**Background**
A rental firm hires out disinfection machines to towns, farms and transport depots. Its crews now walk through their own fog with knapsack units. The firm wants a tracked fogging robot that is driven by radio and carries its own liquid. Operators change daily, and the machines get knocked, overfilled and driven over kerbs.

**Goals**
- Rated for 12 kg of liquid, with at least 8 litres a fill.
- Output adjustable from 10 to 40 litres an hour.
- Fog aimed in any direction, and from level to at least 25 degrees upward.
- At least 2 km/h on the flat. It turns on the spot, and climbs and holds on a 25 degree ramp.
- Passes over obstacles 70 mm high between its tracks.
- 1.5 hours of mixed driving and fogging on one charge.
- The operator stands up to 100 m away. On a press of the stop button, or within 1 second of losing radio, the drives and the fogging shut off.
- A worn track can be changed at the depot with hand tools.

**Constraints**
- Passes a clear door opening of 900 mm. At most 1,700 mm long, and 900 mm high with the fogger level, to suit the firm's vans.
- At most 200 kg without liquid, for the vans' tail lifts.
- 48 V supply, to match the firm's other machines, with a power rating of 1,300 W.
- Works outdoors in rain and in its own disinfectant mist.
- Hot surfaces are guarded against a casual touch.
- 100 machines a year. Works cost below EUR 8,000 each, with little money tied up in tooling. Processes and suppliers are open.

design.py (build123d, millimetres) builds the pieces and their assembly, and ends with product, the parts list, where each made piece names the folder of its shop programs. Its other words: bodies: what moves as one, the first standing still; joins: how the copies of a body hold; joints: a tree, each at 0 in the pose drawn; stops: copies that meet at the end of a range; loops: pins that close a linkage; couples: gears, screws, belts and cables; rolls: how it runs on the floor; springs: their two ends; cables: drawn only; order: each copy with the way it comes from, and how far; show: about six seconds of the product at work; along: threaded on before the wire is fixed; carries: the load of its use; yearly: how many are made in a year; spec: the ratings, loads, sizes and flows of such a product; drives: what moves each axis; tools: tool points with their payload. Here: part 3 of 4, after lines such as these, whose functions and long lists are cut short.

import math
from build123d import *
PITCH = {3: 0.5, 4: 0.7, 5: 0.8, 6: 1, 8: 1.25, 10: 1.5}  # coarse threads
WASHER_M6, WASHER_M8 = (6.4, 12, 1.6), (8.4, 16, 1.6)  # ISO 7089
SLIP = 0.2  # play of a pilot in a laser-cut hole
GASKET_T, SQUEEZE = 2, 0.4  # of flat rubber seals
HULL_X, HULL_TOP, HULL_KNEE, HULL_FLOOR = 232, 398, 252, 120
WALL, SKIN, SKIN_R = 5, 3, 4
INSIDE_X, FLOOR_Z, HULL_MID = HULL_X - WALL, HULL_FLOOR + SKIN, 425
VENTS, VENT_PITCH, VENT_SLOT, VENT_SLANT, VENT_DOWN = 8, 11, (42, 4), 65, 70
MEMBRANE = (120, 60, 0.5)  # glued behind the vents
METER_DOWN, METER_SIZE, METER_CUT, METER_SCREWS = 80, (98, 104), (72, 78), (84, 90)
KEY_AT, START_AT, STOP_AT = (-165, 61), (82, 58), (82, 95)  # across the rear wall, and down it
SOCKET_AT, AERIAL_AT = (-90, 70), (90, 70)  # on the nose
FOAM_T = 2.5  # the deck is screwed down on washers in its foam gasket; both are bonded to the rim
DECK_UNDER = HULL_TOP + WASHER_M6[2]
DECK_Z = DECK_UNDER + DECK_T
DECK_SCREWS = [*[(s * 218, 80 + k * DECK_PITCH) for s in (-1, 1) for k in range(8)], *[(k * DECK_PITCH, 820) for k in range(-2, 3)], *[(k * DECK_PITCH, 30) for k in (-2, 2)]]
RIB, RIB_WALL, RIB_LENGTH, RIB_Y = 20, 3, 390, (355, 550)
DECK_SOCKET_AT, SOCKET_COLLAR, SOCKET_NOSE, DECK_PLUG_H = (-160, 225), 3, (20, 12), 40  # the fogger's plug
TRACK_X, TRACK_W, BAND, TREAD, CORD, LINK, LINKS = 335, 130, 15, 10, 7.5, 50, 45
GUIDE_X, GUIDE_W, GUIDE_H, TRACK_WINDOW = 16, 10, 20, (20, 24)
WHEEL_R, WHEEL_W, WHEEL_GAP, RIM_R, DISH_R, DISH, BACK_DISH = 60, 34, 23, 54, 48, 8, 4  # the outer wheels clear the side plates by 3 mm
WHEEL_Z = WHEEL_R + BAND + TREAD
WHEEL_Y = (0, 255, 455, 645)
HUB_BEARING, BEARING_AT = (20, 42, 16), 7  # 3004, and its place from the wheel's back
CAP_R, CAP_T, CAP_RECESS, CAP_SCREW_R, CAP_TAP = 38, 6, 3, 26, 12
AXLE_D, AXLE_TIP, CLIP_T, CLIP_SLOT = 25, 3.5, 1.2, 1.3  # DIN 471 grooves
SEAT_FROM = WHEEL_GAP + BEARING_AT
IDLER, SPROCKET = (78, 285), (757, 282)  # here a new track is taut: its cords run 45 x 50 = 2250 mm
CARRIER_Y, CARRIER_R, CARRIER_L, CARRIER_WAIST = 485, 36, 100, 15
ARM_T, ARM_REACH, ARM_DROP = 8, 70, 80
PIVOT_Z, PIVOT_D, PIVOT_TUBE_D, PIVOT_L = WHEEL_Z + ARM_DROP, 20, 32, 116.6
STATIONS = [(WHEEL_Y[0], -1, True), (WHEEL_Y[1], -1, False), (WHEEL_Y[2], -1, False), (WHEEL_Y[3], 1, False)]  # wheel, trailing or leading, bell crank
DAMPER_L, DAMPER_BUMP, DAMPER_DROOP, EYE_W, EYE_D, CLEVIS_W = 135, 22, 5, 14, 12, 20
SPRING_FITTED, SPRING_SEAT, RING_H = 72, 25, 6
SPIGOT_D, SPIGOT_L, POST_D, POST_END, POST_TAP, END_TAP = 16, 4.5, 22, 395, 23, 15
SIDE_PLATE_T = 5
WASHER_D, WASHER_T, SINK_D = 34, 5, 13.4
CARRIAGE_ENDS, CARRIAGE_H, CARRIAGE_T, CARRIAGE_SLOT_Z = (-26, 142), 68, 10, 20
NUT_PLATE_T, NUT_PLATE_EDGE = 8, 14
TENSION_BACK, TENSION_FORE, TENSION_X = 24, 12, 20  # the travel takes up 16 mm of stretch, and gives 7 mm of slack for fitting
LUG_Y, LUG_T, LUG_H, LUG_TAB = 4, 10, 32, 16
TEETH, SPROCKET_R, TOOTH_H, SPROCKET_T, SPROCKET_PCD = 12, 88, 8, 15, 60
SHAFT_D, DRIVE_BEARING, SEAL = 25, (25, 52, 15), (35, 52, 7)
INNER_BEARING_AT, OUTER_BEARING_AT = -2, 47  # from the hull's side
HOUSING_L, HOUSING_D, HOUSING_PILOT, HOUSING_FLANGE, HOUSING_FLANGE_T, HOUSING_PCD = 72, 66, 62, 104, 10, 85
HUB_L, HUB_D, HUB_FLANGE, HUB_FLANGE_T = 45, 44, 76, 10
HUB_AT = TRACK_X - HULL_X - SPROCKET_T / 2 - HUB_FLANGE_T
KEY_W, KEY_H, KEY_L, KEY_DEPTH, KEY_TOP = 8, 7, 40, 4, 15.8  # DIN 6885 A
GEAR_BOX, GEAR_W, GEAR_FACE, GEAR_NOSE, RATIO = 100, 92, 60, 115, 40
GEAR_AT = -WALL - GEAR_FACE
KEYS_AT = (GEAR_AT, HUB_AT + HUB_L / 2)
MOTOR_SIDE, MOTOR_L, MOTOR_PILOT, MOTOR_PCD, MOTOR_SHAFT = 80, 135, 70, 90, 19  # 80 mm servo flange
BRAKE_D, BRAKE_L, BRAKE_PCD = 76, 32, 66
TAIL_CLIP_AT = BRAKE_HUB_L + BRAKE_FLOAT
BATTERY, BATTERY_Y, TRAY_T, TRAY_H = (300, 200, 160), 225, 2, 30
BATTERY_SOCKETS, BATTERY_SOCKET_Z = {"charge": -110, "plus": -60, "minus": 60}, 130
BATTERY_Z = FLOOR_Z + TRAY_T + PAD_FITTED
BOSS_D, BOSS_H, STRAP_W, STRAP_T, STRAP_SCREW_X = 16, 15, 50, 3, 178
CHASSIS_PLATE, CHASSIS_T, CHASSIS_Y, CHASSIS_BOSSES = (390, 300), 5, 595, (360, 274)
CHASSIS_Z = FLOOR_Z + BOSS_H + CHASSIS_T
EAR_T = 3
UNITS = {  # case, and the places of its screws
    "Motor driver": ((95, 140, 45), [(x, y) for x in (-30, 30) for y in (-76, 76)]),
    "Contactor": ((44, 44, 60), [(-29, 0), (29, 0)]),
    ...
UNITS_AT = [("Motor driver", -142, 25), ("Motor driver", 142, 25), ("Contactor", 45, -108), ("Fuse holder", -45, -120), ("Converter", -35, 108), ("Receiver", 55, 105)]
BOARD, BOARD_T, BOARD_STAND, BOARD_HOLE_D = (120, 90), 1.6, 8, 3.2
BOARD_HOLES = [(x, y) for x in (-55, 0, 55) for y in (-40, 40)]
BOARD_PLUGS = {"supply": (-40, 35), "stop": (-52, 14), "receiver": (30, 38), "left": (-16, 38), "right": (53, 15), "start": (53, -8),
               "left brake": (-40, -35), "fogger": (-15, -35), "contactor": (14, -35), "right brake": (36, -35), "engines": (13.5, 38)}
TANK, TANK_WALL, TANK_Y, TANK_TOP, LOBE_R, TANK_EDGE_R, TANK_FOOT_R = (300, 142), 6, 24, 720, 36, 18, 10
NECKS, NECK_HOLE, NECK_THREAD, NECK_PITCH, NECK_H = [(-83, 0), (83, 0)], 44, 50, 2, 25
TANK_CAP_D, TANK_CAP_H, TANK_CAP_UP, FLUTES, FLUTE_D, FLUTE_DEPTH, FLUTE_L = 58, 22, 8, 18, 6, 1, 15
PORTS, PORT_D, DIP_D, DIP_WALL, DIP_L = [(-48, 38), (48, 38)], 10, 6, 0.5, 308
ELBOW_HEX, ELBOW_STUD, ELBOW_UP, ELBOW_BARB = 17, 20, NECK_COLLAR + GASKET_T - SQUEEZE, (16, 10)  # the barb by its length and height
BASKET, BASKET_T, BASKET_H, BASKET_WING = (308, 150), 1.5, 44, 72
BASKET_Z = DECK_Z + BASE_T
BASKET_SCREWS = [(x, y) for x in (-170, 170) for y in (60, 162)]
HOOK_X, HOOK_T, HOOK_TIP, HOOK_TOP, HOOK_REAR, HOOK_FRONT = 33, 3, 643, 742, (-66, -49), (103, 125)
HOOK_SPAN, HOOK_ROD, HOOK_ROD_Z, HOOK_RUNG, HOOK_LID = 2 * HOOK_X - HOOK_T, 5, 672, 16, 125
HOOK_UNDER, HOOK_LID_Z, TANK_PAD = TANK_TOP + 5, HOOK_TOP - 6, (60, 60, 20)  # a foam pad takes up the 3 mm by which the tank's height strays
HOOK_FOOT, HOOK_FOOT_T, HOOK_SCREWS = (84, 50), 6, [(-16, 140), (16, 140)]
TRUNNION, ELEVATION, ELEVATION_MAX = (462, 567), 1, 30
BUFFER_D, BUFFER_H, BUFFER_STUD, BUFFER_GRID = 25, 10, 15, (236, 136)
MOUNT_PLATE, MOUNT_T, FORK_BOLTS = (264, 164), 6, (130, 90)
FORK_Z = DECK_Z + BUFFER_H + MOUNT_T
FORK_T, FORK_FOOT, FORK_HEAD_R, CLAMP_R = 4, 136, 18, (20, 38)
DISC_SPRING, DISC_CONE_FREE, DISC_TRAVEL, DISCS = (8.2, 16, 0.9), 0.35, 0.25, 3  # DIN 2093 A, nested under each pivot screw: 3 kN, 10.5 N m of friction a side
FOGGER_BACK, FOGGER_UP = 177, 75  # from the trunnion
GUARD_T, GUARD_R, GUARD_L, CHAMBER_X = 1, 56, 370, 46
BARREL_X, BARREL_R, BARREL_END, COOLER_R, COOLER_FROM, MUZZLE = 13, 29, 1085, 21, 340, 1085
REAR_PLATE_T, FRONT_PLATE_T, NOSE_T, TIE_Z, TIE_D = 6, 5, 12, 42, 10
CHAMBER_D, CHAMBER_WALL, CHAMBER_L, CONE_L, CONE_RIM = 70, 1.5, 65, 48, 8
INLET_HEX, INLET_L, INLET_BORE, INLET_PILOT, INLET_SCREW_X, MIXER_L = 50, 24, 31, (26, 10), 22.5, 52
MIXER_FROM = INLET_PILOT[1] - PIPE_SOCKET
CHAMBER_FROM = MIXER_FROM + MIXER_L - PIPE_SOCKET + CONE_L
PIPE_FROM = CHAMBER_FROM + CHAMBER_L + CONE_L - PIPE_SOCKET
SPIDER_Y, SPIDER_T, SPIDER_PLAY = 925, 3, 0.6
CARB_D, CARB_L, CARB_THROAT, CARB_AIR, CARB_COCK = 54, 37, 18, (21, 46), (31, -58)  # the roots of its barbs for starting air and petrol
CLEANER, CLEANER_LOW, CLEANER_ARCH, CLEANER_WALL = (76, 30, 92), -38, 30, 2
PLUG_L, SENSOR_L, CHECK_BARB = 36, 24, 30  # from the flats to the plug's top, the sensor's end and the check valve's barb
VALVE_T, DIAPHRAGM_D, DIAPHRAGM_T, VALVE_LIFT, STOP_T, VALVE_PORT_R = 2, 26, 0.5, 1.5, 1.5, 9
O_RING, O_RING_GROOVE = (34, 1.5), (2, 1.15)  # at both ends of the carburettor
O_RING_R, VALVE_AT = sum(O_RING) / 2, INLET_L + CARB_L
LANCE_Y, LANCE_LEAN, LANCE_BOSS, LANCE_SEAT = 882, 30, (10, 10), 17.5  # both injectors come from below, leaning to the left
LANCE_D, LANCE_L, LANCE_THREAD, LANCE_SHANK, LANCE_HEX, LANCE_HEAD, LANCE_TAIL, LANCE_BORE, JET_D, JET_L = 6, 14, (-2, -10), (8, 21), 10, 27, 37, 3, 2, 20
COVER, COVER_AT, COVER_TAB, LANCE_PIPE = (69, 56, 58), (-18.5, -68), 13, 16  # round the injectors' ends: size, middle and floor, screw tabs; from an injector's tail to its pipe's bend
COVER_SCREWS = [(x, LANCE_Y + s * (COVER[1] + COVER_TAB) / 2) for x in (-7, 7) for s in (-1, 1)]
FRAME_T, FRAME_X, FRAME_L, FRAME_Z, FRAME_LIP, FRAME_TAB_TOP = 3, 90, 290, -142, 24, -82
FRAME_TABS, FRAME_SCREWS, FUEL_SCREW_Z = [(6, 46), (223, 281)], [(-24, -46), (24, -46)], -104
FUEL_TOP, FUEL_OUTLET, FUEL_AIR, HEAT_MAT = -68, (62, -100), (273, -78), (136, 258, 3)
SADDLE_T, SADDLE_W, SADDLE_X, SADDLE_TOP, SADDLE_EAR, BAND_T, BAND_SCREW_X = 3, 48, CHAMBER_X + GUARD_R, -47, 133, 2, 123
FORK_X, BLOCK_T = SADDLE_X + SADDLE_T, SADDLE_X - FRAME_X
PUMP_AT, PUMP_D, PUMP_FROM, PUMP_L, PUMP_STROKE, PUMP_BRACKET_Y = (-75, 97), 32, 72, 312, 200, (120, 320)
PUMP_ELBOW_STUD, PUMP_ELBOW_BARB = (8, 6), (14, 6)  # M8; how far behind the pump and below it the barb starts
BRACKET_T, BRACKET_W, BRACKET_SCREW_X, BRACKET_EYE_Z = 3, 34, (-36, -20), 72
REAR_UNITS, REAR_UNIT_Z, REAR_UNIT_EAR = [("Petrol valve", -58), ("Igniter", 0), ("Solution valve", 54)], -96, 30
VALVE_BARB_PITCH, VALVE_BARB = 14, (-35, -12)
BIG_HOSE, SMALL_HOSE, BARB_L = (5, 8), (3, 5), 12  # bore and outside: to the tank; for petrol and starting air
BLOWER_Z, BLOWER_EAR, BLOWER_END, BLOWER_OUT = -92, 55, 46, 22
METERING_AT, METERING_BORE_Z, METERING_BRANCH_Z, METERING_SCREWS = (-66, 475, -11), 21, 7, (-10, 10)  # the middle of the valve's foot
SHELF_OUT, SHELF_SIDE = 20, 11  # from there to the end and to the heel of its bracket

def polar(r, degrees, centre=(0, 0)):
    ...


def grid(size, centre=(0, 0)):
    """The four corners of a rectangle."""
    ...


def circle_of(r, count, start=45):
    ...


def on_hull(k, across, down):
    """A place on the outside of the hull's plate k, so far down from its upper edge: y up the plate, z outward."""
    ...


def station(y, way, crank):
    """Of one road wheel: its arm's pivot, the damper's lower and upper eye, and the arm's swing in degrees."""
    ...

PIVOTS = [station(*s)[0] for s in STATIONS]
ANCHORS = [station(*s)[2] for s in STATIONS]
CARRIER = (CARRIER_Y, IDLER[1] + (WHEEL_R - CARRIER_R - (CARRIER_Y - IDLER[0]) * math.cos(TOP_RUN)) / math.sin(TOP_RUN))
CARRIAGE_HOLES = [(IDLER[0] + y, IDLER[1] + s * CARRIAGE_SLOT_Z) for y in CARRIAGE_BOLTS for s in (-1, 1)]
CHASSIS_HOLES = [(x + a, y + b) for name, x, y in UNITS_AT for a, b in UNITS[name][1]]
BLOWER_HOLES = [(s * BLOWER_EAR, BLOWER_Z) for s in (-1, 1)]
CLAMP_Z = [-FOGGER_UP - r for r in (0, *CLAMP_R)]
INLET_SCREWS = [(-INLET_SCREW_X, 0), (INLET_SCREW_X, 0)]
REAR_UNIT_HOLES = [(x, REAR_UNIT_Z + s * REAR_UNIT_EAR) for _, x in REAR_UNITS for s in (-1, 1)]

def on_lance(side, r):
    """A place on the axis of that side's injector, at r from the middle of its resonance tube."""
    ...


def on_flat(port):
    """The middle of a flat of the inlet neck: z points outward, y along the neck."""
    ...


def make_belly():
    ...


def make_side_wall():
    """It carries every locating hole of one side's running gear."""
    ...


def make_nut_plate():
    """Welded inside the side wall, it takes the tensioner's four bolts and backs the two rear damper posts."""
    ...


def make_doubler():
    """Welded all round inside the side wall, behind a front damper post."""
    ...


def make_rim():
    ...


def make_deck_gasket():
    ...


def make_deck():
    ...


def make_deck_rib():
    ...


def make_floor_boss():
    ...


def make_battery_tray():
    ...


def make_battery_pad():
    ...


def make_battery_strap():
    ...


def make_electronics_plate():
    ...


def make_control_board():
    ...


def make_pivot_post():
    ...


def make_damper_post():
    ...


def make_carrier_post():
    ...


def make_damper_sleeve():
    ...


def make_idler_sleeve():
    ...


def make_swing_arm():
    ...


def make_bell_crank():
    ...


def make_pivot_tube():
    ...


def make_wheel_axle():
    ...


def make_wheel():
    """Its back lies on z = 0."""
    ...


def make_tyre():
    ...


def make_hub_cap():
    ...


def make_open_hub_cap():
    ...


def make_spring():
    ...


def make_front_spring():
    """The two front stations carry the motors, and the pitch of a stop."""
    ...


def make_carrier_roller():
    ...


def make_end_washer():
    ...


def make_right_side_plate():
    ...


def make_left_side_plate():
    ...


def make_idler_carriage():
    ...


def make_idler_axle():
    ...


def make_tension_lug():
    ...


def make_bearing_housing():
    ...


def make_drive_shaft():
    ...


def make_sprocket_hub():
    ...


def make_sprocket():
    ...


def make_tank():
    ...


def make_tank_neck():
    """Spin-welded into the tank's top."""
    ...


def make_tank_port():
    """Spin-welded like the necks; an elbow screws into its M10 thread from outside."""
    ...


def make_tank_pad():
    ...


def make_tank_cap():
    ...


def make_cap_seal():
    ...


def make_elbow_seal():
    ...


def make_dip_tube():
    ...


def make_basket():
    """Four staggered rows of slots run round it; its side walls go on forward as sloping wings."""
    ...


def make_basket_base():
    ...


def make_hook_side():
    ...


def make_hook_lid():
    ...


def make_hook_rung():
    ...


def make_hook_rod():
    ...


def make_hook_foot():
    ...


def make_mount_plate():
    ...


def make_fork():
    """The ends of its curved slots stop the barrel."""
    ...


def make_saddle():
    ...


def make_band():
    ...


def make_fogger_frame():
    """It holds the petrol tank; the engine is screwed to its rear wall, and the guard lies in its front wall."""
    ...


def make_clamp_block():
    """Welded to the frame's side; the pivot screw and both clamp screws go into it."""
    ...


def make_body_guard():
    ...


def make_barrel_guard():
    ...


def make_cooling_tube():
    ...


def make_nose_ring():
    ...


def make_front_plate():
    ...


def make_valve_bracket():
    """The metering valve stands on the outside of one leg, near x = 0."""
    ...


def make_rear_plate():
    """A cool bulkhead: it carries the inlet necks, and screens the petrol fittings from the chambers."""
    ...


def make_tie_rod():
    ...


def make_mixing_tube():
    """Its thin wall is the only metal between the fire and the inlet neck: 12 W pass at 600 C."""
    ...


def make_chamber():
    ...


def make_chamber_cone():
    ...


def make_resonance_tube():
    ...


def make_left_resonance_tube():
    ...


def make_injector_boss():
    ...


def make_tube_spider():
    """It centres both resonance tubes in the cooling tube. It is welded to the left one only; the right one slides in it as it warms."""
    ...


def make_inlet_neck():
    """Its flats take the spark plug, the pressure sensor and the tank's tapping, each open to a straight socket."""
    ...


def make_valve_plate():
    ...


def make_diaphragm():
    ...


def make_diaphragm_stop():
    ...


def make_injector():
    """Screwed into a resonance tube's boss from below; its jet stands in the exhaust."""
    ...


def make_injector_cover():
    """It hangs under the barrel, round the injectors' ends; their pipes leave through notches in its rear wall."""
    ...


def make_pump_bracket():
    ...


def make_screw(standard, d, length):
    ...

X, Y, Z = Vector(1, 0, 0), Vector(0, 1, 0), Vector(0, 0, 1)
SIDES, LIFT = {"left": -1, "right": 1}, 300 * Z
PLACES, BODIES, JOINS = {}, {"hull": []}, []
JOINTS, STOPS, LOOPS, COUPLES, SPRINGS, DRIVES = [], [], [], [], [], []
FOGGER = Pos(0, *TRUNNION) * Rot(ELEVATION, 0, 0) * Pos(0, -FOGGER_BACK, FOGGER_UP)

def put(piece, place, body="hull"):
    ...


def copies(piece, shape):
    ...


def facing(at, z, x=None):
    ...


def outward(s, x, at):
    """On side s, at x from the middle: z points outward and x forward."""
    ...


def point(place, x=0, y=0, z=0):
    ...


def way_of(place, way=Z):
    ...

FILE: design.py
def step(names, way=Z, travel=60, then=None):
    """With then, a second move leads out of the hull."""
    return {"put": [names] if isinstance(names, str) else names, **({"path": [list(way * travel), list(then)]} if then else {"from": list(way), "travel": travel})}


def first(name):
    return {"put": [name]}


def group(name, steps, way=Z, travel=60, then=None):
    return [{"group": name, "steps": steps}, step("@" + name, way, travel, then)]


def drive_in(piece, places, body="hull", travel=45, then=None):
    """Fasteners that come in along their own z."""
    return step([put(piece, place, body) for place in places], way_of(places[0]), travel, then)


def joined(piece, place, to, how, body="hull"):
    name = put(piece, place, body)
    JOINS.extend([name, other, how] for other in ([to] if isinstance(to, str) else to))
    return name


def joint(name, kind, on, at, axis, **more):
    """The body that it moves has the joint's name."""
    JOINTS.append({"name": name, "type": kind, "on": on, "moves": name, "at": list(at), "axis": list(axis), **more})


def at_each(place, points, z=0):
    return [place * Pos(*p, z) for p in points]


def weld_hull():
    belly = put("Belly", Pos())
    walls = [joined("Side wall", Pos(x, 0, 0), belly, "weld") for x in (-HULL_X, INSIDE_X)]  # MIG fillets, inside
    lugs = [joined("Tension lug", facing((s * HULL_X, LUG_Y + LUG_T / 2, IDLER[1]), Y, s * X), wall, "weld") for s, wall in zip((-1, 1), walls)]
    plates = [[joined("Nut plate", Pos(x, 0, 0), wall, "weld"), *[joined("Doubler", facing((s * INSIDE_X, *p), -s * X), wall, "weld") for p in ANCHORS[2:]]]
              for s, x, wall in zip((-1, 1), (-INSIDE_X, INSIDE_X - NUT_PLATE_T), walls)]
    bosses = [joined("Floor boss", Pos(*p, FLOOR_Z), belly, "weld") for p in grid(CHASSIS_BOSSES, (0, CHASSIS_Y)) + [(s * STRAP_SCREW_X, BATTERY_Y) for s in (-1, 1)]]
    return [first(belly), step(bosses), step(joined("Battery tray", Pos(0, BATTERY_Y, FLOOR_Z), belly, "weld"), Z, 300),
            *[step(name, s * X) for names in (walls, lugs) for s, name in zip((-1, 1), names)], *[step(name, -s * X, 30, LIFT) for s, name in zip((-1, 1), plates)],
            step(joined("Rim", Pos(0, 0, HULL_TOP), [belly, *walls], "weld"))]


def fit_electronics():
    plate, board = Pos(0, CHASSIS_Y, CHASSIS_Z), Pos(0, CHASSIS_Y, CHASSIS_Z + BOARD_STAND)
    steps = [first(put("Electronics plate", plate)), step([put(name, plate * Pos(x, y)) for name, x, y in UNITS_AT]), drive_in("Screw M4x8", at_each(plate, CHASSIS_HOLES, EAR_T)),
             drive_in("Standoff", at_each(plate, BOARD_HOLES)), step(put("Control board", board)), drive_in("Screw M3x6", at_each(board, BOARD_HOLES, BOARD_T))]
    vents = on_hull(1, 0, VENT_DOWN).location * Pos(0, 0, -SKIN - MEMBRANE[2])
    steps = [step(joined("Vent membrane", vents, "Belly-1", "glue"), -way_of(vents), 70, LIFT),
             *group("electronics", steps, Z, 300), drive_in("Screw M6x12", at_each(plate, grid(CHASSIS_BOSSES)))]
    for piece, place, nut in (("Key switch", on_hull(0, *KEY_AT), 22), ("Start button", on_hull(0, *START_AT), 16), ("Charge socket", on_hull(4, *SOCKET_AT), 16), ("Aerial", on_hull(4, *AERIAL_AT), 16)):
        steps += [drive_in(piece, [place.location]), drive_in(f"Panel nut M{nut}", [place.location * Rot(180, 0, 0) * Pos(0, 0, SKIN)], travel=70, then=LIFT)]
    socket = on_hull(4, *SOCKET_AT).location
    steps.append(step(put("Socket cap", socket, "socket cap"), way_of(socket)))
    joint("socket cap", "slide", "hull", point(socket), way_of(socket), range=[0, 20], loose=True, holds_by=["Socket cap-1", "Charge socket-1"])
    stop, meter = on_hull(0, *STOP_AT).location, on_hull(0, 0, METER_DOWN).location
    joint("stop button", "slide", "hull", point(stop), -way_of(stop), range=[0, 5], holds_by=["Stop button body-1", "Stop button head-1"])
    return steps + [step([put("Stop button body", stop), put("Stop button head", stop, "stop button")], way_of(stop)), drive_in("Panel nut M22", [stop * Rot(180, 0, 0) * Pos(0, 0, SKIN)], travel=70, then=LIFT),
                    step([put("Meter case", meter), put("Meter glass", meter)], way_of(meter)),
                    drive_in("Screw M4x10", at_each(meter * Rot(180, 0, 0), grid(METER_SCREWS), SKIN), travel=70, then=LIFT)]


def fit_drive(side, s):
    """Motor, gearbox, and the keyed shaft in its own bearings."""
    turning, spinning, out, hull = f"{side} track", f"{side} rotor", s * X, outward(s, HULL_X, SPROCKET)
    housing, shaft = put("Bearing housing", hull), put("Drive shaft", hull, turning)
    bearings = [[joined("Drive bearing outer ring", hull * Pos(0, 0, z), housing, "press"), joined("Drive bearing inner ring", hull * Pos(0, 0, z), shaft, "press", turning)] for z in (OUTER_BEARING_AT, INNER_BEARING_AT)]
    keys = [put("Key", hull * facing((SHAFT_D / 2 - KEY_DEPTH, 0, z), X, Z), turning) for z in KEYS_AT]
    JOINS.extend([key, shaft, "press"] for key in keys)
    steps = group(f"{side} drive shaft", [first(housing), step(bearings[0], out), step(bearings[1], -out), step(joined("Shaft seal", hull * Pos(0, 0, HOUSING_L) * Rot(180, 0, 0), housing, "press"), out), step(shaft, out, 200),
                                          step(put("Circlip 25", hull * Pos(0, 0, INNER_BEARING_AT - CLIP_T), turning), -out, 120), step(keys, Y, 20)], out, 120)
    box = hull * Pos(0, 0, GEAR_AT)
    motor = box * facing((-GEAR_NOSE, 0, 0), X, Y)
    brake = motor * Pos(0, 0, -MOTOR_L) * Rot(0, 180, 0)
    gears = [put("Gearbox case", box), put("Gearbox output", box, turning), put("Gearbox input", motor, spinning)]
    machine = [put("Motor stator", motor), put("Motor rotor", motor, spinning)]
    steps += group(f"{side} geared motor", [{"put": gears}, step(machine, -Y), step([put("Screw M5x16", motor * Pos(*p, -8) * Rot(180, 0, 0)) for p in circle_of(MOTOR_PCD / 2, 4)], -Y, 150),
                                            step([put("Brake body", brake), put("Brake disc", brake, spinning)], -Y), drive_in("Screw M4x40", at_each(brake, circle_of(BRAKE_PCD / 2, 3, 90), BRAKE_L)),
                                            drive_in("Circlip 10", [brake * Pos(0, 0, TAIL_CLIP_AT)], spinning)],
                   -out, 110, LIFT)
    steps.append(drive_in("Screw M8x30", at_each(hull, circle_of(HOUSING_PCD / 2, 4), HOUSING_FLANGE_T)))
    joint(turning, "hinge", "hull", (s * TRACK_X, *SPROCKET), -X)
    joint(spinning, "hinge", "hull", point(motor), Y)
    COUPLES.append({"follows": spinning, "drive": turning, "ratio": s * RATIO, "between": [gears[2], gears[1]], "unit": True})
    DRIVES.append({"joint": turning, "by": machine, "rated": 65, "peak": 130, "speed": 450, "brake": True})
    return steps


def runs_in_track(name, wheel, s):
    k = 1 + (s > 0)
    COUPLES.append({"follows": name, "drive": f"{'left' if s < 0 else 'right'} track", "between": [wheel, f"Sprocket-{k}"], "belt": f"Track-{k}"})


def wheel_on(name, on, s, face, at):
    """One wheel of a pair: its bearing, tyre and cap. It faces +x or -x."""
    back = facing((s * TRACK_X + face * WHEEL_GAP, *at), face * X, Y)
    wheel, seat, cap = put("Wheel", back, name), back * Pos(0, 0, BEARING_AT), back * Pos(0, 0, WHEEL_W - DISH)
    tyre = joined("Tyre", back, wheel, "glue", name)  # bonded
    bearing = [joined("Wheel bearing outer ring", seat, wheel, "press", name), put("Wheel bearing inner ring", seat, on)]
    joint(name, "hinge", on, point(seat, z=HUB_BEARING[2] / 2), -X)
    runs_in_track(name, tyre, s)
    cover = lambda piece: [drive_in(piece, [cap], name), drive_in("Screw M4x16", at_each(cap, circle_of(CAP_SCREW_R, 4), CAP_T), name)]
    build = [first(wheel), step(tyre, face * X), step(bearing, face * X)]
    if at == IDLER and face != s:
        return group(name, build + cover("Open hub cap"), s * X, 130)
    return [*group(name, build, face * X), drive_in("Circlip 20", [seat * Pos(0, 0, HUB_BEARING[2])], on), *cover("Hub cap")]


def stand_posts(side, s):
    steps = [drive_in(piece, [outward(s, HULL_X, p) for p in places]) for piece, places in (("Pivot post", PIVOTS), ("Damper post", ANCHORS), ("Carrier post", [CARRIER]))]
    seats = [facing((s * (INSIDE_X - t), *p), -s * X) for t, places in ((0, [*PIVOTS, CARRIER]), (NUT_PLATE_T, ANCHORS[:2]), (WALL, ANCHORS[2:])) for p in places]
    return steps + [drive_in("Flange bolt M10x20", seats, travel=70, then=LIFT)]


def fit_tensioner(side, s):
    """The idler's carriage is drawn back by a bolt whose head faces the rear, and clamped by four bolts from the side."""
    slider, screw, out, hull = f"{side} tensioner", f"{side} tension screw", s * X, outward(s, HULL_X, IDLER)
    carriage = put("Idler carriage", hull, slider)
    axle = joined("Idler axle", hull, carriage, "weld", slider)
    lug = facing((s * (HULL_X + TENSION_X), LUG_Y + LUG_T, IDLER[1]), Y, Z)
    bolt = put("Hexagon bolt M10x100", lug * Rot(180, 0, 0) * Pos(0, 0, LUG_T), screw)
    bolts = [outward(s, HULL_X + CARRIAGE_T, p) for p in CARRIAGE_HOLES]
    steps = [step(bolt, -Y, 120), *[drive_in("Nut M10", [lug * Pos(0, 0, SLIP + k * 8.4)], screw, 110) for k in range(2)], *group(slider, [first(carriage), step(axle, out)], Y, 60, 200 * out),
             drive_in("Washer M8", bolts), drive_in("Hexagon bolt M8x25", [b * Pos(0, 0, WASHER_M8[2]) for b in bolts])]
    turn = PITCH[10] / 360
    joint(slider, "slide", "hull", point(hull), Y, range=[-TENSION_BACK, TENSION_FORE], holds_by=[steps[-2]["put"][0], carriage])
    joint(screw, "hinge", "hull", point(lug), -Y, range=[-TENSION_BACK / turn, TENSION_FORE / turn])
    COUPLES.append({"follows": slider, "drive": screw, "ratio": turn, "between": [axle, bolt]})
    return steps


def fit_station(side, s, k, y, way, crank):
    """One swing arm with its inner wheel and its spring damper; they slide onto their two posts together."""
    arm, damper, rod = (f"{side} {word} {k}" for word in ("arm", "damper", "damper rod"))
    pivot, low, top, swing = station(y, way, crank)
    middle = facing((s * TRACK_X, *pivot), way * X, way * Y)
    plate = put("Bell crank" if crank else "Swing arm", middle, arm)
    tube, axle = joined("Pivot tube", middle, plate, "weld", arm), joined("Wheel axle", middle * Pos(abs(y - pivot[0]), -ARM_DROP), plate, "weld", arm)  # TIG, in a jig
    steps = [first(plate), step([tube, axle], way * X, 70), *[step(joined("Bush", facing((s * TRACK_X + f * PIVOT_L / 2, *pivot), f * X), tube, "press", arm), f * X) for f in (-1, 1)]]
    along = (Vector(0, *top) - Vector(0, *low)).normalized()
    strut = facing((s * TRACK_X, *low), along, X.cross(along))
    unit = [put("Damper rod", strut, rod), put("Damper body", strut, damper)]
    spring = put("Front spring" if y > HULL_MID else "Spring", strut * Pos(0, 0, SPRING_SEAT), damper)
    steps += group(damper, [{"put": unit}, step(spring, along, 130), *[drive_in("Preload ring", [strut * Pos(0, 0, SPRING_SEAT + SPRING_FITTED + z)], damper, 60) for z in (0, RING_H)]], along, 40)
    cheek = lambda way: facing((s * (TRACK_X - CLEVIS_W / 2), *low), way * s * X)
    steps += [drive_in("Shoulder screw", [cheek(1)], rod), drive_in("Washer M6", [cheek(-1)], rod), drive_in("Lock nut M6", [cheek(-1) * Pos(0, 0, WASHER_M6[2])], rod)]
    steps += wheel_on(f"{side} inner wheel {k}", arm, s, -s, (y, WHEEL_Z))
    joint(arm, "hinge", "hull", point(middle), way * X, range=swing)
    joint(damper, "hinge", "hull", (s * TRACK_X, *top), X)
    joint(rod, "slide", damper, point(strut), along, range=[-DAMPER_DROOP, DAMPER_BUMP])
    LOOPS.append({"between": [rod, arm], "at": point(strut), "axis": list(X)})
    STOPS.extend({"joint": arm, "at": end, "between": unit} for end in swing)
    SPRINGS.append({"copy": spring, "from": [rod, point(strut, z=SPRING_SEAT)], "to": [damper, point(strut, z=SPRING_SEAT + SPRING_FITTED)]})
    return group(arm, steps, s * X, 180)


def fit_track(side, s):
    """The track is laid round the sprocket and the carrier roller, and slides with them onto the inner wheels: no guide lug has to pass a wheel."""
    out, turning, carrier = s * X, f"{side} track", f"{side} carrier roller"
    hub, end = outward(s, HULL_X + HUB_AT, SPROCKET), outward(s, TRACK_X + CARRIER_L / 2 + SLIP, CARRIER)
    roller = put("Carrier roller", outward(s, TRACK_X, CARRIER), carrier)
    joint(carrier, "hinge", "hull", (s * TRACK_X, *CARRIER), -X)
    runs_in_track(carrier, roller, s)
    steps = group(turning, [first(put("Sprocket hub", hub, turning)), step(put("Sprocket", hub * Pos(0, 0, HUB_FLANGE_T), turning), out),
                            drive_in("Screw M8x25", at_each(hub, circle_of(SPROCKET_PCD / 2, 4), HUB_FLANGE_T + SPROCKET_T), turning),
                            {"put": [put("Track", Pos(s * TRACK_X, 0, 0))], "in_place": "wound"}, step(roller, -Z, 2 * GUIDE_H, TRACK_W * out)], out, 150)
    for place, body in ((hub * Pos(0, 0, HUB_L), turning), (end, "hull")):
        steps += [drive_in("End washer", [place], body), drive_in("Countersunk screw M6x16", [place * Pos(0, 0, WASHER_T)], body)]
    return steps


def fit_running_gear(side, s):
    """Inner wheels and arms, then the track, and the outer wheels after it."""
    out, slider = s * X, f"{side} tensioner"
    steps = [*wheel_on(f"{side} inner idler", slider, s, -s, IDLER), step(put("Idler sleeve", outward(s, TRACK_X - SEAT_FROM, IDLER), slider), out, 100)]
    for k, sizes in enumerate(STATIONS, 1):
        steps += fit_station(side, s, k, *sizes)
    steps += [drive_in("Damper sleeve", [outward(s, TRACK_X + EYE_W / 2 + SLIP, p) for p in ANCHORS], travel=70), *fit_track(side, s), *wheel_on(f"{side} outer idler", slider, s, s, IDLER)]
    for k, y in enumerate(WHEEL_Y, 1):
        steps += wheel_on(f"{side} outer wheel {k}", f"{side} arm {k}", s, s, (y, WHEEL_Z))
    return steps + [step(put(f"{side.title()} side plate", Pos(s * POST_END, 0, 0)), out), drive_in("Countersunk screw M6x16", [outward(s, POST_END + SIDE_PLATE_T, p) for p in PIVOTS + ANCHORS])]


def fit_battery():
    floor = Pos(0, BATTERY_Y, FLOOR_Z)
    return [step(joined("Battery pad", floor * Pos(0, 0, TRAY_T), "Battery tray-1", "glue"), Z, 300), step(put("Battery", Pos(0, BATTERY_Y, BATTERY_Z)), Z, 300), step(put("Battery strap", floor * Pos(0, 0, BOSS_H)), Z, 300),
            drive_in("Screw M6x12", at_each(floor, [(-STRAP_SCREW_X, 0), (STRAP_SCREW_X, 0)], BOSS_H + STRAP_T))]


def fit_deck():
    under, top, mount = Pos(0, 0, DECK_UNDER), Pos(0, 0, DECK_Z), Pos(0, TRUNNION[0], FORK_Z)
    deck, hanging = put("Deck", under), lambda places: [facing((*p, DECK_UNDER), -Z, X) for p in places]
    buffers = grid(BUFFER_GRID, (0, TRUNNION[0]))
    steps = [first(deck), step([joined("Deck rib", place, deck, "weld") for place in hanging([(0, y + RIB / 2) for y in RIB_Y])], -Z),  # stitch welds
             step([joined("Clinch nut M6", place, deck, "press") for place in hanging(BASKET_SCREWS + HOOK_SCREWS)], -Z), drive_in("Rubber buffer", at_each(top, buffers)), drive_in("Lock nut M6", hanging(buffers)),
             drive_in("Deck socket", at_each(top, [DECK_SOCKET_AT])), drive_in("Panel nut M22", hanging([DECK_SOCKET_AT]))]
    return [step(joined("Deck gasket", Pos(0, 0, (HULL_TOP + DECK_UNDER - FOAM_T) / 2), "Rim-1", "glue")), step([joined("Washer M6", Pos(*p, HULL_TOP), "Rim-1", "glue") for p in DECK_SCREWS]),
            *group("deck", steps), drive_in("Screw M5x10", at_each(top, DECK_SCREWS)),
            step(put("Mount plate", mount)), drive_in("Lock nut M6", at_each(mount, grid(BUFFER_GRID))), step(put("Fork", mount)), drive_in("Screw M6x10", at_each(mount, grid(FORK_BOLTS), FORK_T))]


def fit_tank():
    floor, top = Pos(0, 0, BASKET_Z), Pos(0, TANK_Y, TANK_TOP)
    base = put("Basket base", Pos(0, 0, DECK_Z))
    steps = [*group("basket", [first(base), step(joined("Basket", floor * Pos(0, TANK_Y), base, "weld"))]), drive_in("Screw M6x10", at_each(floor, BASKET_SCREWS))]  # spot welds
    tank, necks = joined("Tank", floor * Pos(0, TANK_Y, BASKET_T), "Basket-1", "rests"), at_each(top, NECKS)
    ports = at_each(top, PORTS)
    elbows = [put("Tank elbow", place * Pos(0, 0, ELBOW_UP)) for place in ports]
    build = [first(tank), step([joined(piece, place, tank, "weld") for piece, places in (("Tank neck", necks), ("Tank port", ports)) for place in places]),
             drive_in("Elbow seal", [place * Pos(0, 0, ELBOW_UP - GASKET_T) for place in ports]), step(elbows[0]),
             *group("dip tube", [first(elbows[1]), step(joined("Dip tube", ports[1] * Pos(0, 0, ELBOW_UP - DIP_L), elbows[1], "solder"), -Z)], Z, 320),  # silver solder
             drive_in("Cap seal", [place * Pos(0, 0, NECK_H - SQUEEZE) for place in necks]), drive_in("Tank cap", [place * Pos(0, 0, TANK_CAP_UP) for place in necks])]
    foot = put("Hook foot", floor)
    sides = [joined("Hook side", Pos(s * HOOK_X, 0, 0), foot, "weld") for s in (-1, 1)]
    rear = sum(HOOK_REAR) / 2
    rungs = [joined(piece, place, sides, "weld") for piece, place in (("Hook lid", Pos(0, TANK_Y + 10, HOOK_LID_Z)), ("Hook rung", Pos(0, rear + 6, HOOK_TOP - 17) * Rot(55, 0, 0)),
                                                                     ("Hook rung", Pos(0, rear, HOOK_TOP - 44) * Rot(90, 0, 0)), ("Hook rod", facing((0, rear, HOOK_ROD_Z), X)))]
    pad = joined("Tank pad", Pos(0, TANK_Y, HOOK_LID_Z - HOOK_T / 2 - TANK_PAD[2]), rungs[0], "glue")
    return steps + [*group("tank", build), *group("hook", [first(foot), step(sides[0]), step(rungs, X), step(sides[1], X), step(pad, -Z)], Z, 120), drive_in("Screw M6x16", at_each(floor, HOOK_SCREWS, HOOK_FOOT_T))]


def on_neck(x, port):
    return facing((x, 0, 0), -Y, X) * on_flat(port).location

def fit_fogger():
    """Engine, shroud, petrol tank and fittings are built on the bench and hung in the fork."""
    body, fore, up = "elevation", way_of(FOGGER, Y), way_of(FOGGER)
    on = lambda piece, at=(0, 0, 0): put(piece, FOGGER * Pos(at), body)
    weld = lambda piece, place, to: joined(piece, FOGGER * place, to, "weld", body)  # TIG
    screw = lambda piece, z, *places: drive_in(piece, [FOGGER * facing(at, z, Y if abs(z.X) else X) for at in places], body)
    both = (-CHAMBER_X, CHAMBER_X)
    head = on("Rear plate")
    necks = [weld("Inlet neck", facing((x, 0, 0), -Y, X), head) for x in both]
    engine, last = [first(head), step(necks, -fore)], necks
    for piece, y, way in (("Mixing tube", MIXER_FROM, Y), ("Chamber cone", CHAMBER_FROM, -Y), ("Chamber", CHAMBER_FROM, Y), ("Chamber cone", CHAMBER_FROM + CHAMBER_L, Y)):
        last = [weld(piece, facing((x, y, 0), way), before) for x, before in zip(both, last)]
        engine.append(step(last, fore))
    pipes = [weld(piece, Pos(x, PIPE_FROM), cone) for piece, x, cone in zip(("Left resonance tube", "Resonance tube"), both, last)]
    seats = [on_lance(s, LANCE_SEAT) for s in (-1, 1)]
    for side, pipe, seat in zip(SIDES, pipes, seats):
        engine += group(f"{side} resonator", [first(pipe), step(weld("Injector boss", seat * Pos(0, 0, -LANCE_BOSS[1]), pipe), way_of(FOGGER * seat))], fore)
    engine += [step(weld("Tube spider", facing((0, SPIDER_Y, 0), Y, X), pipes[0]), fore),
               step([put("Tie rod", FOGGER * facing((0, REAR_PLATE_T, s * TIE_Z), Y), body) for s in (-1, 1)], fore), screw("Screw M6x16", -Y, (0, 0, -TIE_Z), (0, 0, TIE_Z))]
    front = on("Front plate")
    cooler = on("Cooling tube")  # it runs hotter than its guard, and slides in the front plate
    barrel, guard = (weld(piece, Pos(), front) for piece in ("Barrel guard", "Body guard"))
    shelf = weld("Valve bracket", facing(Vector(METERING_AT) + (SHELF_SIDE, SHELF_OUT, 0), -Z, -Y), front)
    pump_screws = [(x, y) for x in BRACKET_SCREW_X for y in PUMP_BRACKET_Y]
    nuts = [joined("Clinch nut M4", FOGGER * facing((*p, GUARD_R - GUARD_T), -Z), guard, "press", body) for p in pump_screws]
    cover_nuts = [joined("Clinch nut M4", FOGGER * facing((*p, GUARD_T - BARREL_R), Z), barrel, "press", body) for p in COVER_SCREWS]
    shroud = [first(front), step(cooler, fore), *group("barrel", [first(barrel), step(cover_nuts, up, 20)], fore, 750), step(weld("Nose ring", Pos(), [cooler, barrel]), fore, 200), *group("guard", [first(guard), step(nuts, -up, 20)], -fore), step(shelf, fore)]
    steps = [*engine, *group("shroud", shroud, fore, 900), screw("Screw M6x16", Y, (0, GUARD_L, -TIE_Z), (0, GUARD_L, TIE_Z)),
             *[drive_in("Injector", [FOGGER * seat], body) for seat in seats],
             step(on("Injector cover"), -up), screw("Screw M4x6", -Z, *[(*p, -BARREL_R - GUARD_T) for p in COVER_SCREWS]), step([on("Metering valve", METERING_AT), put("Metering lever", lever := FOGGER * Pos(METERING_AT), "metering lever")], up),
             screw("Screw M4x10", -Z, *[Vector(METERING_AT) + (0, y, -RIB_WALL) for y in METERING_SCREWS])]
    joint("metering lever", "hinge", body, point(lever), up, range=[0, 90], holds_by=["Metering valve-1", "Metering lever-1"])
    frame = on("Fogger frame")
    clinch = lambda y, way, holes: step([joined("Clinch nut M4", FOGGER * facing((x, y, z), way * Y), frame, "press", body) for x, z in holes], way * fore, 20, 100 * up)
    tray = [first(frame), *[step(weld("Clamp block", facing((s * FRAME_X, FOGGER_BACK, 0), s * X, s * Y), frame), s * X) for s in (-1, 1)], clinch(0, 1, REAR_UNIT_HOLES), clinch(FRAME_L - FRAME_T, -1, BLOWER_HOLES),
            step(on("Petrol tank"), up, 120), step(joined("Heat mat", FOGGER * Pos(0, FRAME_L / 2 - 1, FUEL_TOP), "Petrol tank-1", "glue", body), up),
            *[screw("Screw M6x12", s * X, *[(s * FRAME_X, sum(tab) / 2, FUEL_SCREW_Z) for tab in FRAME_TABS]) for s in (-1, 1)],
            step([on(piece, (x, -FRAME_T, REAR_UNIT_Z)) for piece, x in REAR_UNITS], -fore), screw("Screw M4x8", -Y, *[(x, -FRAME_T - EAR_T, z) for x, z in REAR_UNIT_HOLES]),
            step(on("Start pump", (0, FRAME_L, BLOWER_Z)), fore), screw("Screw M4x8", Y, *[(x, FRAME_L + EAR_T, z) for x, z in BLOWER_HOLES])]
    fittings = [("Screw M6x10", "tapping", CHAMBER_X), ("Check valve", "tapping", -CHAMBER_X), *[(piece, port, x) for piece, port in (("Pressure sensor", "sensor"), ("Spark plug", "plug")) for x in both]]
    steps += [drive_in(piece, [FOGGER * on_neck(x, port)], body) for piece, port, x in fittings]  # a sealed screw blanks the right neck's tapping
    steps += [*group("petrol tray", tray, -up), screw("Screw M6x10", -Y, *[(x, -FRAME_T, z) for x, z in FRAME_SCREWS])]
    for x in both:
        port = FOGGER * facing((x, -VALVE_AT, 0), Y, X)  # z runs into the carburettor
        o_ring = lambda z: step(put("O-ring", port * Pos(0, 0, z + O_RING_GROOVE[1] / 2), body), -fore)
        valve = [first(put("Valve plate", port * Pos(0, 0, -VALVE_T), body)), drive_in("Screw M3x10", [port * Rot(180, 0, 0) * Pos(0, 0, VALVE_T)], body)]
        valve += [drive_in(piece, [port * Pos(0, 0, z)], body) for piece, z in (("Diaphragm", 0), ("Thin nut M3", DIAPHRAGM_T), ("Diaphragm stop", DIAPHRAGM_T + VALVE_LIFT), ("Thin nut M3", DIAPHRAGM_T + VALVE_LIFT + STOP_T))]
        steps += [o_ring(CARB_L), step(on("Carburettor", (x, -INLET_L, 0)), -fore), o_ring(0), *group(f"inlet valve {x > 0:d}", valve, -fore), step(on("Air cleaner", (x, -VALVE_AT - VALVE_T, 0)), -fore),
                  drive_in("Screw M4x80", at_each(port * Rot(180, 0, 0), INLET_SCREWS, VALVE_T + CLEANER[1]), body, 90)]
    saddle, ears = on("Saddle", (0, FOGGER_BACK, 0)), [(s * BAND_SCREW_X, FOGGER_BACK) for s in (-1, 1)]
    pump = FOGGER * facing((PUMP_AT[0], PUMP_FROM, PUMP_AT[1]), Y, X)
    steps += [*group("saddle", [first(saddle), step([joined("Clinch nut M6", FOGGER * facing((*p, SADDLE_TOP - SADDLE_T), -Z), saddle, "press", body) for p in ears], -up)], -up, 120),
              step(on("Band", (0, FOGGER_BACK, 0)), up, 120), screw("Screw M6x12", Z, *[(*p, SADDLE_TOP + BAND_T) for p in ears]),
              step([on("Pump bracket", (0, y, 0)) for y in PUMP_BRACKET_Y], up), screw("Screw M4x6", Z, *[(*p, GUARD_R + BRACKET_T) for p in pump_screws]),
              step([put("Pump barrel", pump, body), put("Pump plunger", pump, "hand pump")], up), step(put("Pump elbow", pump, body), -fore, 20, 60 * up),
              screw("Screw M6x10", X, *[(PUMP_AT[0] + 4 + BRACKET_T, y, BRACKET_EYE_Z) for y in PUMP_BRACKET_Y])]
    joint("hand pump", "slide", body, point(pump), fore, range=[0, PUMP_STROKE], holds_by="hand")
    steps = group("fogger", steps, Z, 200)
    seat, stack = FORK_X + FORK_T + WASHER_M8[2], DISCS * DISC_SPRING[2] + DISC_CONE_FREE - DISC_TRAVEL
    for s in (-1, 1):  # the top screw is the pivot and is set once: its springs hold the barrel while the two clamp screws are slack
        steps += [screw("Washer M8", s * X, *[(s * (FORK_X + FORK_T), FOGGER_BACK, z) for z in CLAMP_Z]), *[screw("Disc spring", s * X, (s * (seat + k * DISC_SPRING[2]), FOGGER_BACK, CLAMP_Z[0])) for k in range(DISCS)],
                  screw("Screw M8x20", s * X, (s * (seat + stack), FOGGER_BACK, CLAMP_Z[0]), *[(s * seat, FOGGER_BACK, z) for z in CLAMP_Z[1:]])]
    steps.append(drive_in("Deck plug", [Pos(*DECK_SOCKET_AT, DECK_Z)]))
    swing = [-ELEVATION, ELEVATION_MAX - ELEVATION]
    JOINTS.insert(0, {"name": body, "type": "hinge", "on": "hull", "moves": body, "at": [0, *TRUNNION], "axis": list(X), "range": swing, "holds_by": ["Fork-1", saddle]})
    STOPS.extend({"joint": body, "at": end, "between": [f"Screw M8x20-{len(PLACES['Screw M8x20'])}", "Fork-1"]} for end in swing)
    return steps


def both_sides(fit):
    return [one for side, s in SIDES.items() for one in fit(side, s)]


ORDER = weld_hull() + both_sides(fit_tensioner) + both_sides(stand_posts) + fit_electronics() + both_sides(fit_drive) + both_sides(fit_running_gear)
ORDER += fit_battery() + fit_deck() + fit_fogger() + fit_tank()


# ---------------------------------------------------------------- cables and hoses
BEND, RED, BLACK, HOSE = 3.5, "red plastic", "black plastic", "#dfe3e0 plastic"  # bend radius in diameters, and the looks of leads and hoses


def cable(d, finish, *legs):
    """Each leg is a body and the corners of the way on it; between two legs the cable hangs free."""
    through = []
    for body, corners in legs:
        corners = [Vector(*p) for p in corners]
        runs = [b - a for a, b in zip(corners, corners[1:])]
        room = [run.length * (0.98 if k in (0, len(runs) - 1) else 0.49) for k, run in enumerate(runs)]
        stations = [(corners[0], runs[0])]
        for k, (at, a, b) in enumerate(zip(corners[1:], runs, runs[1:])):
            lead = min(BEND * d * math.tan(math.radians(a.get_angle(b)) / 2), room[k], room[k + 1])
            stations += [(at - a.normalized() * lead, a), (at + b.normalized() * lead, b)]
        through += [[body, point(Pos(at)), point(Pos(way.normalized()))] for at, way in [*stations, (corners[-1], runs[-1])]]
    return {"d": d, "finish": finish, "through": through}


def in_hull(*corners):
    return "hull", corners


def on_fogger(*corners):
    return "elevation", [point(FOGGER, *p) for p in corners]


def socket(k, x, y, rise):
    """Up from a socket of the k-th unit on the electronics plate to the height rise."""
    name, *at = UNITS_AT[k]
    return [(at[0] + x, CHASSIS_Y + at[1] + y, z) for z in (CHASSIS_Z + UNITS[name][0][2], rise)]


def header(name, rise):
    x, y = BOARD_PLUGS[name]
    return [(x, CHASSIS_Y + y, z) for z in (CHASSIS_Z + BOARD_STAND + BOARD_T, rise)]


def battery_pole(name, lead, x=0):
    return [(BATTERY_SOCKETS[name] + x, BATTERY_Y + BATTERY[1] / 2 + 10 + y, BATTERY_Z + BATTERY_SOCKET_Z) for y in (0, lead)]


def behind(plate, at, deep, x=0):
    """Out of the back of what sits in the hull's plate."""
    return [point(on_hull(plate, *at).location, x, 0, -deep - lead) for lead in (0, 30)]


def over_battery(x, z=BATTERY_Z + BATTERY[2] + 6):
    return [(x, BATTERY_Y + s * (BATTERY[1] / 2 + 15), z) for s in (-1, 1)]


def wire(d, finish, start, end, via=()):
    return cable(d, finish, in_hull(*start, *via, *end[::-1]))


def wire_hull():
    """The leads end in keyed plugs and are tied together into a harness; plugs and ties aren't drawn."""
    contactor, fuse, converter, receiver = 2, 3, 4, 5
    cables = [wire(8, RED, battery_pole("plus", 0)[:1], socket(fuse, -15, 0, BATTERY_Z + BATTERY_SOCKET_Z)), wire(8, RED, socket(fuse, 15, 0, 232), socket(contactor, -12, -12, 232)),
              wire(4, RED, socket(fuse, 0, 0, 294), behind(0, KEY_AT, 45, 4), over_battery(-45, 294)[:1]), wire(4, RED, behind(0, KEY_AT, 45, -4), socket(converter, -22, -10, 294), over_battery(-85)),
              wire(4, BLACK, battery_pole("minus", 105, -10), socket(converter, -8, -10, 258), [(-8, 560, 275)]), wire(4, BLACK, behind(0, (0, METER_DOWN), 28), socket(converter, -22, 8, 302), over_battery(-20)),
              wire(6, BLACK, socket(converter, 16, -8, 200), header("supply", 200)), wire(6, BLACK, behind(0, STOP_AT, 47), header("stop", 324), [*over_battery(70, 296), (20, 609, 324)]),
              wire(4, BLACK, behind(0, START_AT, 26), header("start", 294), over_battery(85)), wire(4, BLACK, header("contactor", 218), socket(contactor, -12, 12, 218)),
              wire(3, BLACK, header("receiver", 180), socket(receiver, 0, -12, 180)), wire(3, BLACK, socket(receiver, 0, 12, 345), behind(4, AERIAL_AT, 18)),
              wire(5, BLACK, battery_pole("charge", 25), behind(4, SOCKET_AT, 20), [(-110, 490, 345), (-90, 740, 345)])]
    face, motor_y = HULL_X + GEAR_AT - MOTOR_SIDE / 2, SPROCKET[0] - GEAR_NOSE - MOTOR_L
    for driver, (side, s) in enumerate(SIDES.items()):
        phases, hall, brake = ([(s * (face - deep - lead), motor_y + y, SPROCKET[1] + z) for lead in (0, reach)] for deep, reach, y, z in ((10, 45, 25, -8), (10, 30, 25, 10), (2, 36, -20, 0)))
        cables += [wire(6, RED, socket(contactor, 6 + 8 * s, 12, 226), socket(driver, -s * 39, -14, 226)), wire(6, BLACK, battery_pole("minus", 110, 4 + 5 * s), socket(driver, -s * 39, -2, 242)),
                   wire(5, BLACK, header(side, 208), socket(driver, -s * 39, 12, 208)), wire(4, BLACK, header(f"{side} brake", 175), brake, [(s * 88, 520, 175), (s * 88, 470, 200), (s * 88, 450, 280)]),
                   wire(9, BLACK, socket(driver, -s * 25, -8, 240), phases, [(s * 72, 600, 272)]), wire(5, BLACK, socket(driver, -s * 25, 10, 290), hall)]
    return cables


def wire_fogger():
    """Two cables run from the board to the deck's socket in a loop that lets the deck be lifted aside; six leads leave its plug."""
    (_, petrol), _, (_, solution) = REAR_UNITS
    back, top, row, pump_y = -FRAME_T - 30, REAR_UNIT_Z + 23, REAR_UNIT_Z + 12, FRAME_L + BLOWER_OUT  # the igniter's rear face and top, the height of the sockets
    (x, y), edge, neck_y, sensor_z, plug_z = DECK_SOCKET_AT, -FRAME_X - 10, -INLET_L / 2, -INLET_HEX / 2 - SENSOR_L, INLET_HEX / 2 + PLUG_L - 3

    def loop(d, plug, shift, z):
        return wire(d, BLACK, [(x + shift, y, DECK_Z - 20), (x + shift, y, z)], header(plug, z), [(x + shift, y - 100, z), (-x, y - 100, z), (-x, y + 150, z)])

    def lead(angle, *ends, on_deck=()):
        at = polar(3.2, angle, DECK_SOCKET_AT)
        return cable(3, BLACK, in_hull((*at, DECK_Z + DECK_PLUG_H), (*at, DECK_Z + DECK_PLUG_H + 12), *on_deck), on_fogger((edge, *ends[0][1:]), *ends))

    cables = [loop(6, "fogger", -4, 335), loop(4, "engines", 4, 343),
              lead(30, (petrol, back - 32, row), (petrol, back + 4, row)), lead(330, (solution, back - 44, row), (solution, back + 4, row)), lead(270, (0, back - 38, row + 6), (0, back, row + 6)),
              lead(90, (-BLOWER_END, pump_y, BLOWER_Z), on_deck=[(x, y + 40, DECK_Z + DECK_PLUG_H + 12), (x, y + 80, DECK_Z + 2), (x, TRUNNION[0] + 110, DECK_Z + 2)])]
    for s, angle, turn in ((-1, 150, back - 32), (1, 210, back - 38)):
        cables += [lead(angle, (s * CHAMBER_X, turn, sensor_z - 12), (s * CHAMBER_X, neck_y, sensor_z - 12), (s * CHAMBER_X, neck_y, sensor_z)),
                   cable(5, BLACK, on_fogger((s * 11, neck_y, top), (s * 11, neck_y, plug_z), (s * (CHAMBER_X - 2), neck_y, plug_z)))]
    return cables


def pipe_fogger():
    """Each hose end has an ear clip, and the brass pipes end in short hose sleeves, at the injectors in compression unions; none is drawn."""
    (_, left), _, (_, right) = REAR_UNITS
    tip, low, step = VALVE_BARB[0] - FRAME_T, REAR_UNIT_Z + VALVE_BARB[1], VALVE_BARB_PITCH
    elbow_z = TANK_TOP + ELBOW_UP + ELBOW_BARB[1]
    pipe, hose = (lambda *corners: cable(BIG_HOSE[0], "brass", on_fogger(*corners))), (lambda *corners: cable(SMALL_HOSE[1], HOSE, on_fogger(*corners)))
    valve = lambda x, lead=18: [(x, tip, low), (x, tip - lead, low)]
    down = lambda k: in_hull(*[(PORTS[k][0], TANK_Y + PORTS[k][1] + y, z) for y, z in ((ELBOW_HEX / 2 + ELBOW_BARB[0], elbow_z), (62, elbow_z), (62, DECK_Z + 25), (92, DECK_Z + 25))])
    carb_y, air_x, air_z, cock_x, cock_z, side = -INLET_L - CARB_L / 2, CARB_AIR[0] + BARB_L, CARB_AIR[1], CARB_COCK[0], CARB_COCK[1] - BARB_L, CHAMBER_X + 50
    meter_x, meter_y, meter_z, over = *METERING_AT[:2], METERING_AT[2] + METERING_BORE_Z, GUARD_R + BAND_T + 3.5
    fuel_x, bow, pump_x, pump_y, elbow_y = FRAME_T - FRAME_X - BARB_L, -FRAME_X - 28, BLOWER_END + BARB_L, FRAME_L + BLOWER_OUT, PUMP_FROM - PUMP_ELBOW_BARB[0]
    check_x, check_y, check_z = point(on_neck(-CHAMBER_X, "tapping"), y=5 + BARB_L, z=CHECK_BARB)

    def feed(s, z, via):
        bend, tail = (on_lance(s, LANCE_SEAT + LANCE_TAIL + lead).position for lead in (LANCE_PIPE, 0))
        return pipe(*[(meter_x, meter_y + y, METERING_AT[2] + z) for y in (30, 60)], via, bend - 40 * Y, bend, tail)

    return [
        # Solution: dip tube, solution valve, over the guard to the metering valve, and on to each injector.
        cable(BIG_HOSE[1], HOSE, down(1), on_fogger(*valve(right + step / 2)[::-1])),
        pipe(*valve(right - step / 2), (8, tip - 18, -70), (0, -15, -40), (0, -15, over), (0, GUARD_L + 12, over), (meter_x, GUARD_L + 50, meter_z), (meter_x, meter_y - 30, meter_z)),
        feed(-1, METERING_BORE_Z, (-52, LANCE_Y - 110, -10)), feed(1, METERING_BRANCH_Z, (-42, LANCE_Y - 110, -24)),
        # The left engine's pressure reaches the tank through the check valve; its 0.2 bar drive 40 litres an hour through hoses and jets.
        cable(BIG_HOSE[1], HOSE, down(0), on_fogger((check_x, check_y - 70, check_z - 30), (check_x, check_y - 70, check_z), (check_x, check_y, check_z))),
        # Petrol: tank, petrol valve, both carburettors.
        hose((fuel_x, *FUEL_OUTLET), (bow, *FUEL_OUTLET), (bow, tip - 18, low), *valve(left - step)[::-1]),
        hose(*valve(left + step, 36), (cock_x - CHAMBER_X, tip - 36, low + 12), (cock_x - CHAMBER_X, carb_y, low + 12), (cock_x - CHAMBER_X, carb_y, cock_z)),
        hose(*valve(left, 46), (cock_x + CHAMBER_X, tip - 46, low + 20), (cock_x + CHAMBER_X, carb_y, low + 20), (cock_x + CHAMBER_X, carb_y, cock_z)),
        # Starting air: the hand pump feeds the left carburettor, the start pump the right one, and a link joins them. That air presses on the petrol; once the engines run, their pulses do.
        hose((PUMP_AT[0], elbow_y, PUMP_AT[1] - PUMP_ELBOW_BARB[1] - BARB_L), (PUMP_AT[0], elbow_y, GUARD_R), (-side - 2, 0, air_z), (-side - 2, carb_y, air_z), (-CHAMBER_X - air_x, carb_y, air_z)),
        hose((pump_x, pump_y, FUEL_AIR[1]), (side + 2, pump_y, FUEL_AIR[1]), (side, FRAME_L - 30, -50), (side, -10, -50), (side + 10, carb_y, -10), (side + 10, carb_y, air_z), (CHAMBER_X + air_x, carb_y, air_z)),
        hose((air_x - CHAMBER_X, carb_y, air_z), (CHAMBER_X - air_x, carb_y, air_z)),
        hose((-pump_x, pump_y, FUEL_AIR[1]), (bow, pump_y, FUEL_AIR[1]), (bow, *FUEL_AIR), (fuel_x, *FUEL_AIR)),
    ]


if __name__ == "__main__":
    assembly = Compound(children=[
        *copies("Belly", make_belly()),  # Belly
        *copies("Side wall", make_side_wall()),  # Side wall
        *copies("Nut plate", make_nut_plate()),  # Nut plate
        *copies("Doubler", make_doubler()),  # Doubler
        *copies("Rim", make_rim()),  # Rim
        *copies("Tension lug", make_tension_lug()),  # Tension lug
        *copies("Floor boss", make_floor_boss()),  # Floor boss
        *copies("Battery tray", make_battery_tray()),  # Battery tray
        *copies("Battery pad", make_battery_pad()),  # Battery pad
        *copies("Battery strap", make_battery_strap()),  # Battery strap
        *copies("Electronics plate", make_electronics_plate()),  # Electronics plate
        *copies("Control board", make_control_board()),  # Control board
        *copies("Deck gasket", make_deck_gasket()),  # Deck gasket
        *copies("Deck", make_deck()),  # Deck
        *copies("Deck rib", make_deck_rib()),  # Deck rib
        *copies("Bearing housing", make_bearing_housing()),  # Bearing housing
        *copies("Drive shaft", make_drive_shaft()),  # Drive shaft
        *copies("Sprocket hub", make_sprocket_hub()),  # Sprocket hub
        *copies("Sprocket", make_sprocket()),  # Sprocket
        *copies("End washer", make_end_washer()),  # End washer
        *copies("Pivot post", make_pivot_post()),  # Pivot post
        *copies("Damper post", make_damper_post()),  # Damper post
        *copies("Carrier post", make_carrier_post()),  # Carrier post
        *copies("Damper sleeve", make_damper_sleeve()),  # Damper sleeve
        *copies("Swing arm", make_swing_arm()),  # Swing arm
        *copies("Bell crank", make_bell_crank()),  # Bell crank
        *copies("Pivot tube", make_pivot_tube()),  # Pivot tube
        *copies("Wheel axle", make_wheel_axle()),  # Wheel axle
        *copies("Spring", make_spring()),  # Spring
        *copies("Front spring", make_front_spring()),  # Front spring
        *copies("Wheel", make_wheel()),  # Wheel
        *copies("Tyre", make_tyre()),  # Tyre
        *copies("Hub cap", make_hub_cap()),  # Hub cap
        *copies("Open hub cap", make_open_hub_cap()),  # Open hub cap
        *copies("Idler carriage", make_idler_carriage()),  # Idler carriage
        *copies("Idler axle", make_idler_axle()),  # Idler axle
        *copies("Idler sleeve", make_idler_sleeve()),  # Idler sleeve
        *copies("Carrier roller", make_carrier_roller()),  # Carrier roller
        *copies("Right side plate", make_right_side_plate()),  # Right side plate
        *copies("Left side plate", make_left_side_plate()),  # Left side plate
        *copies("Basket base", make_basket_base()),  # Basket base
        *copies("Basket", make_basket()),  # Basket
        *copies("Tank", make_tank()),  # Tank
        *copies("Tank neck", make_tank_neck()),  # Tank neck
        *copies("Tank port", make_tank_port()),  # Tank port
        *copies("Tank pad", make_tank_pad()),  # Tank pad
        *copies("Tank cap", make_tank_cap()),  # Tank cap
        *copies("Cap seal", make_cap_seal()),  # Cap seal
        *copies("Elbow seal", make_elbow_seal()),  # Elbow seal
        *copies("Dip tube", make_dip_tube()),  # Dip tube
        *copies("Hook foot", make_hook_foot()),  # Hook foot
        *copies("Hook side", make_hook_side()),  # Hook side
        *copies("Hook lid", make_hook_lid()),  # Hook lid
        *copies("Hook rung", make_hook_rung()),  # Hook rung
        *copies("Hook rod", make_hook_rod()),  # Hook rod
        *copies("Mount plate", make_mount_plate()),  # Mount plate
        *copies("Fork", make_fork()),  # Fork
        *copies("Saddle", make_saddle()),  # Saddle
        *copies("Band", make_band()),  # Band
        *copies("Fogger frame", make_fogger_frame()),  # Fogger frame
        *copies("Clamp block", make_clamp_block()),  # Clamp block
        *copies("Pump bracket", make_pump_bracket()),  # Pump bracket
        *copies("Rear plate", make_rear_plate()),  # Rear plate
        *copies("Inlet neck", make_inlet_neck()),  # Inlet neck
        *copies("Mixing tube", make_mixing_tube()),  # Mixing tube
        *copies("Chamber", make_chamber()),  # Chamber
        *copies("Chamber cone", make_chamber_cone()),  # Chamber cone
        *copies("Resonance tube", make_resonance_tube()),  # Resonance tube
        *copies("Left resonance tube", make_left_resonance_tube()),  # Left resonance tube
        *copies("Injector boss", make_injector_boss()),  # Injector boss
        *copies("Tube spider", make_tube_spider()),  # Tube spider
        *copies("Tie rod", make_tie_rod()),  # Tie rod
        *copies("Front plate", make_front_plate()),  # Front plate
        *copies("Valve bracket", make_valve_bracket()),  # Valve bracket
        *copies("Cooling tube", make_cooling_tube()),  # Cooling tube
        *copies("Barrel guard", make_barrel_guard()),  # Barrel guard
        *copies("Body guard", make_body_guard()),  # Body guard
        *copies("Nose ring", make_nose_ring()),  # Nose ring
        *copies("Valve plate", make_valve_plate()),  # Valve plate
        *copies("Diaphragm", make_diaphragm()),  # Diaphragm
        *copies("Diaphragm stop", make_diaphragm_stop()),  # Diaphragm stop
        *copies("Injector cover", make_injector_cover()),  # Injector cover
        *copies("Injector", make_injector()),  # Injector
        *copies("Screw M3x6", make_screw("ISO7380", 3, 6)),  # Screw M3x6
        *copies("Screw M3x10", make_screw("ISO7380", 3, 10)),  # Screw M3x10
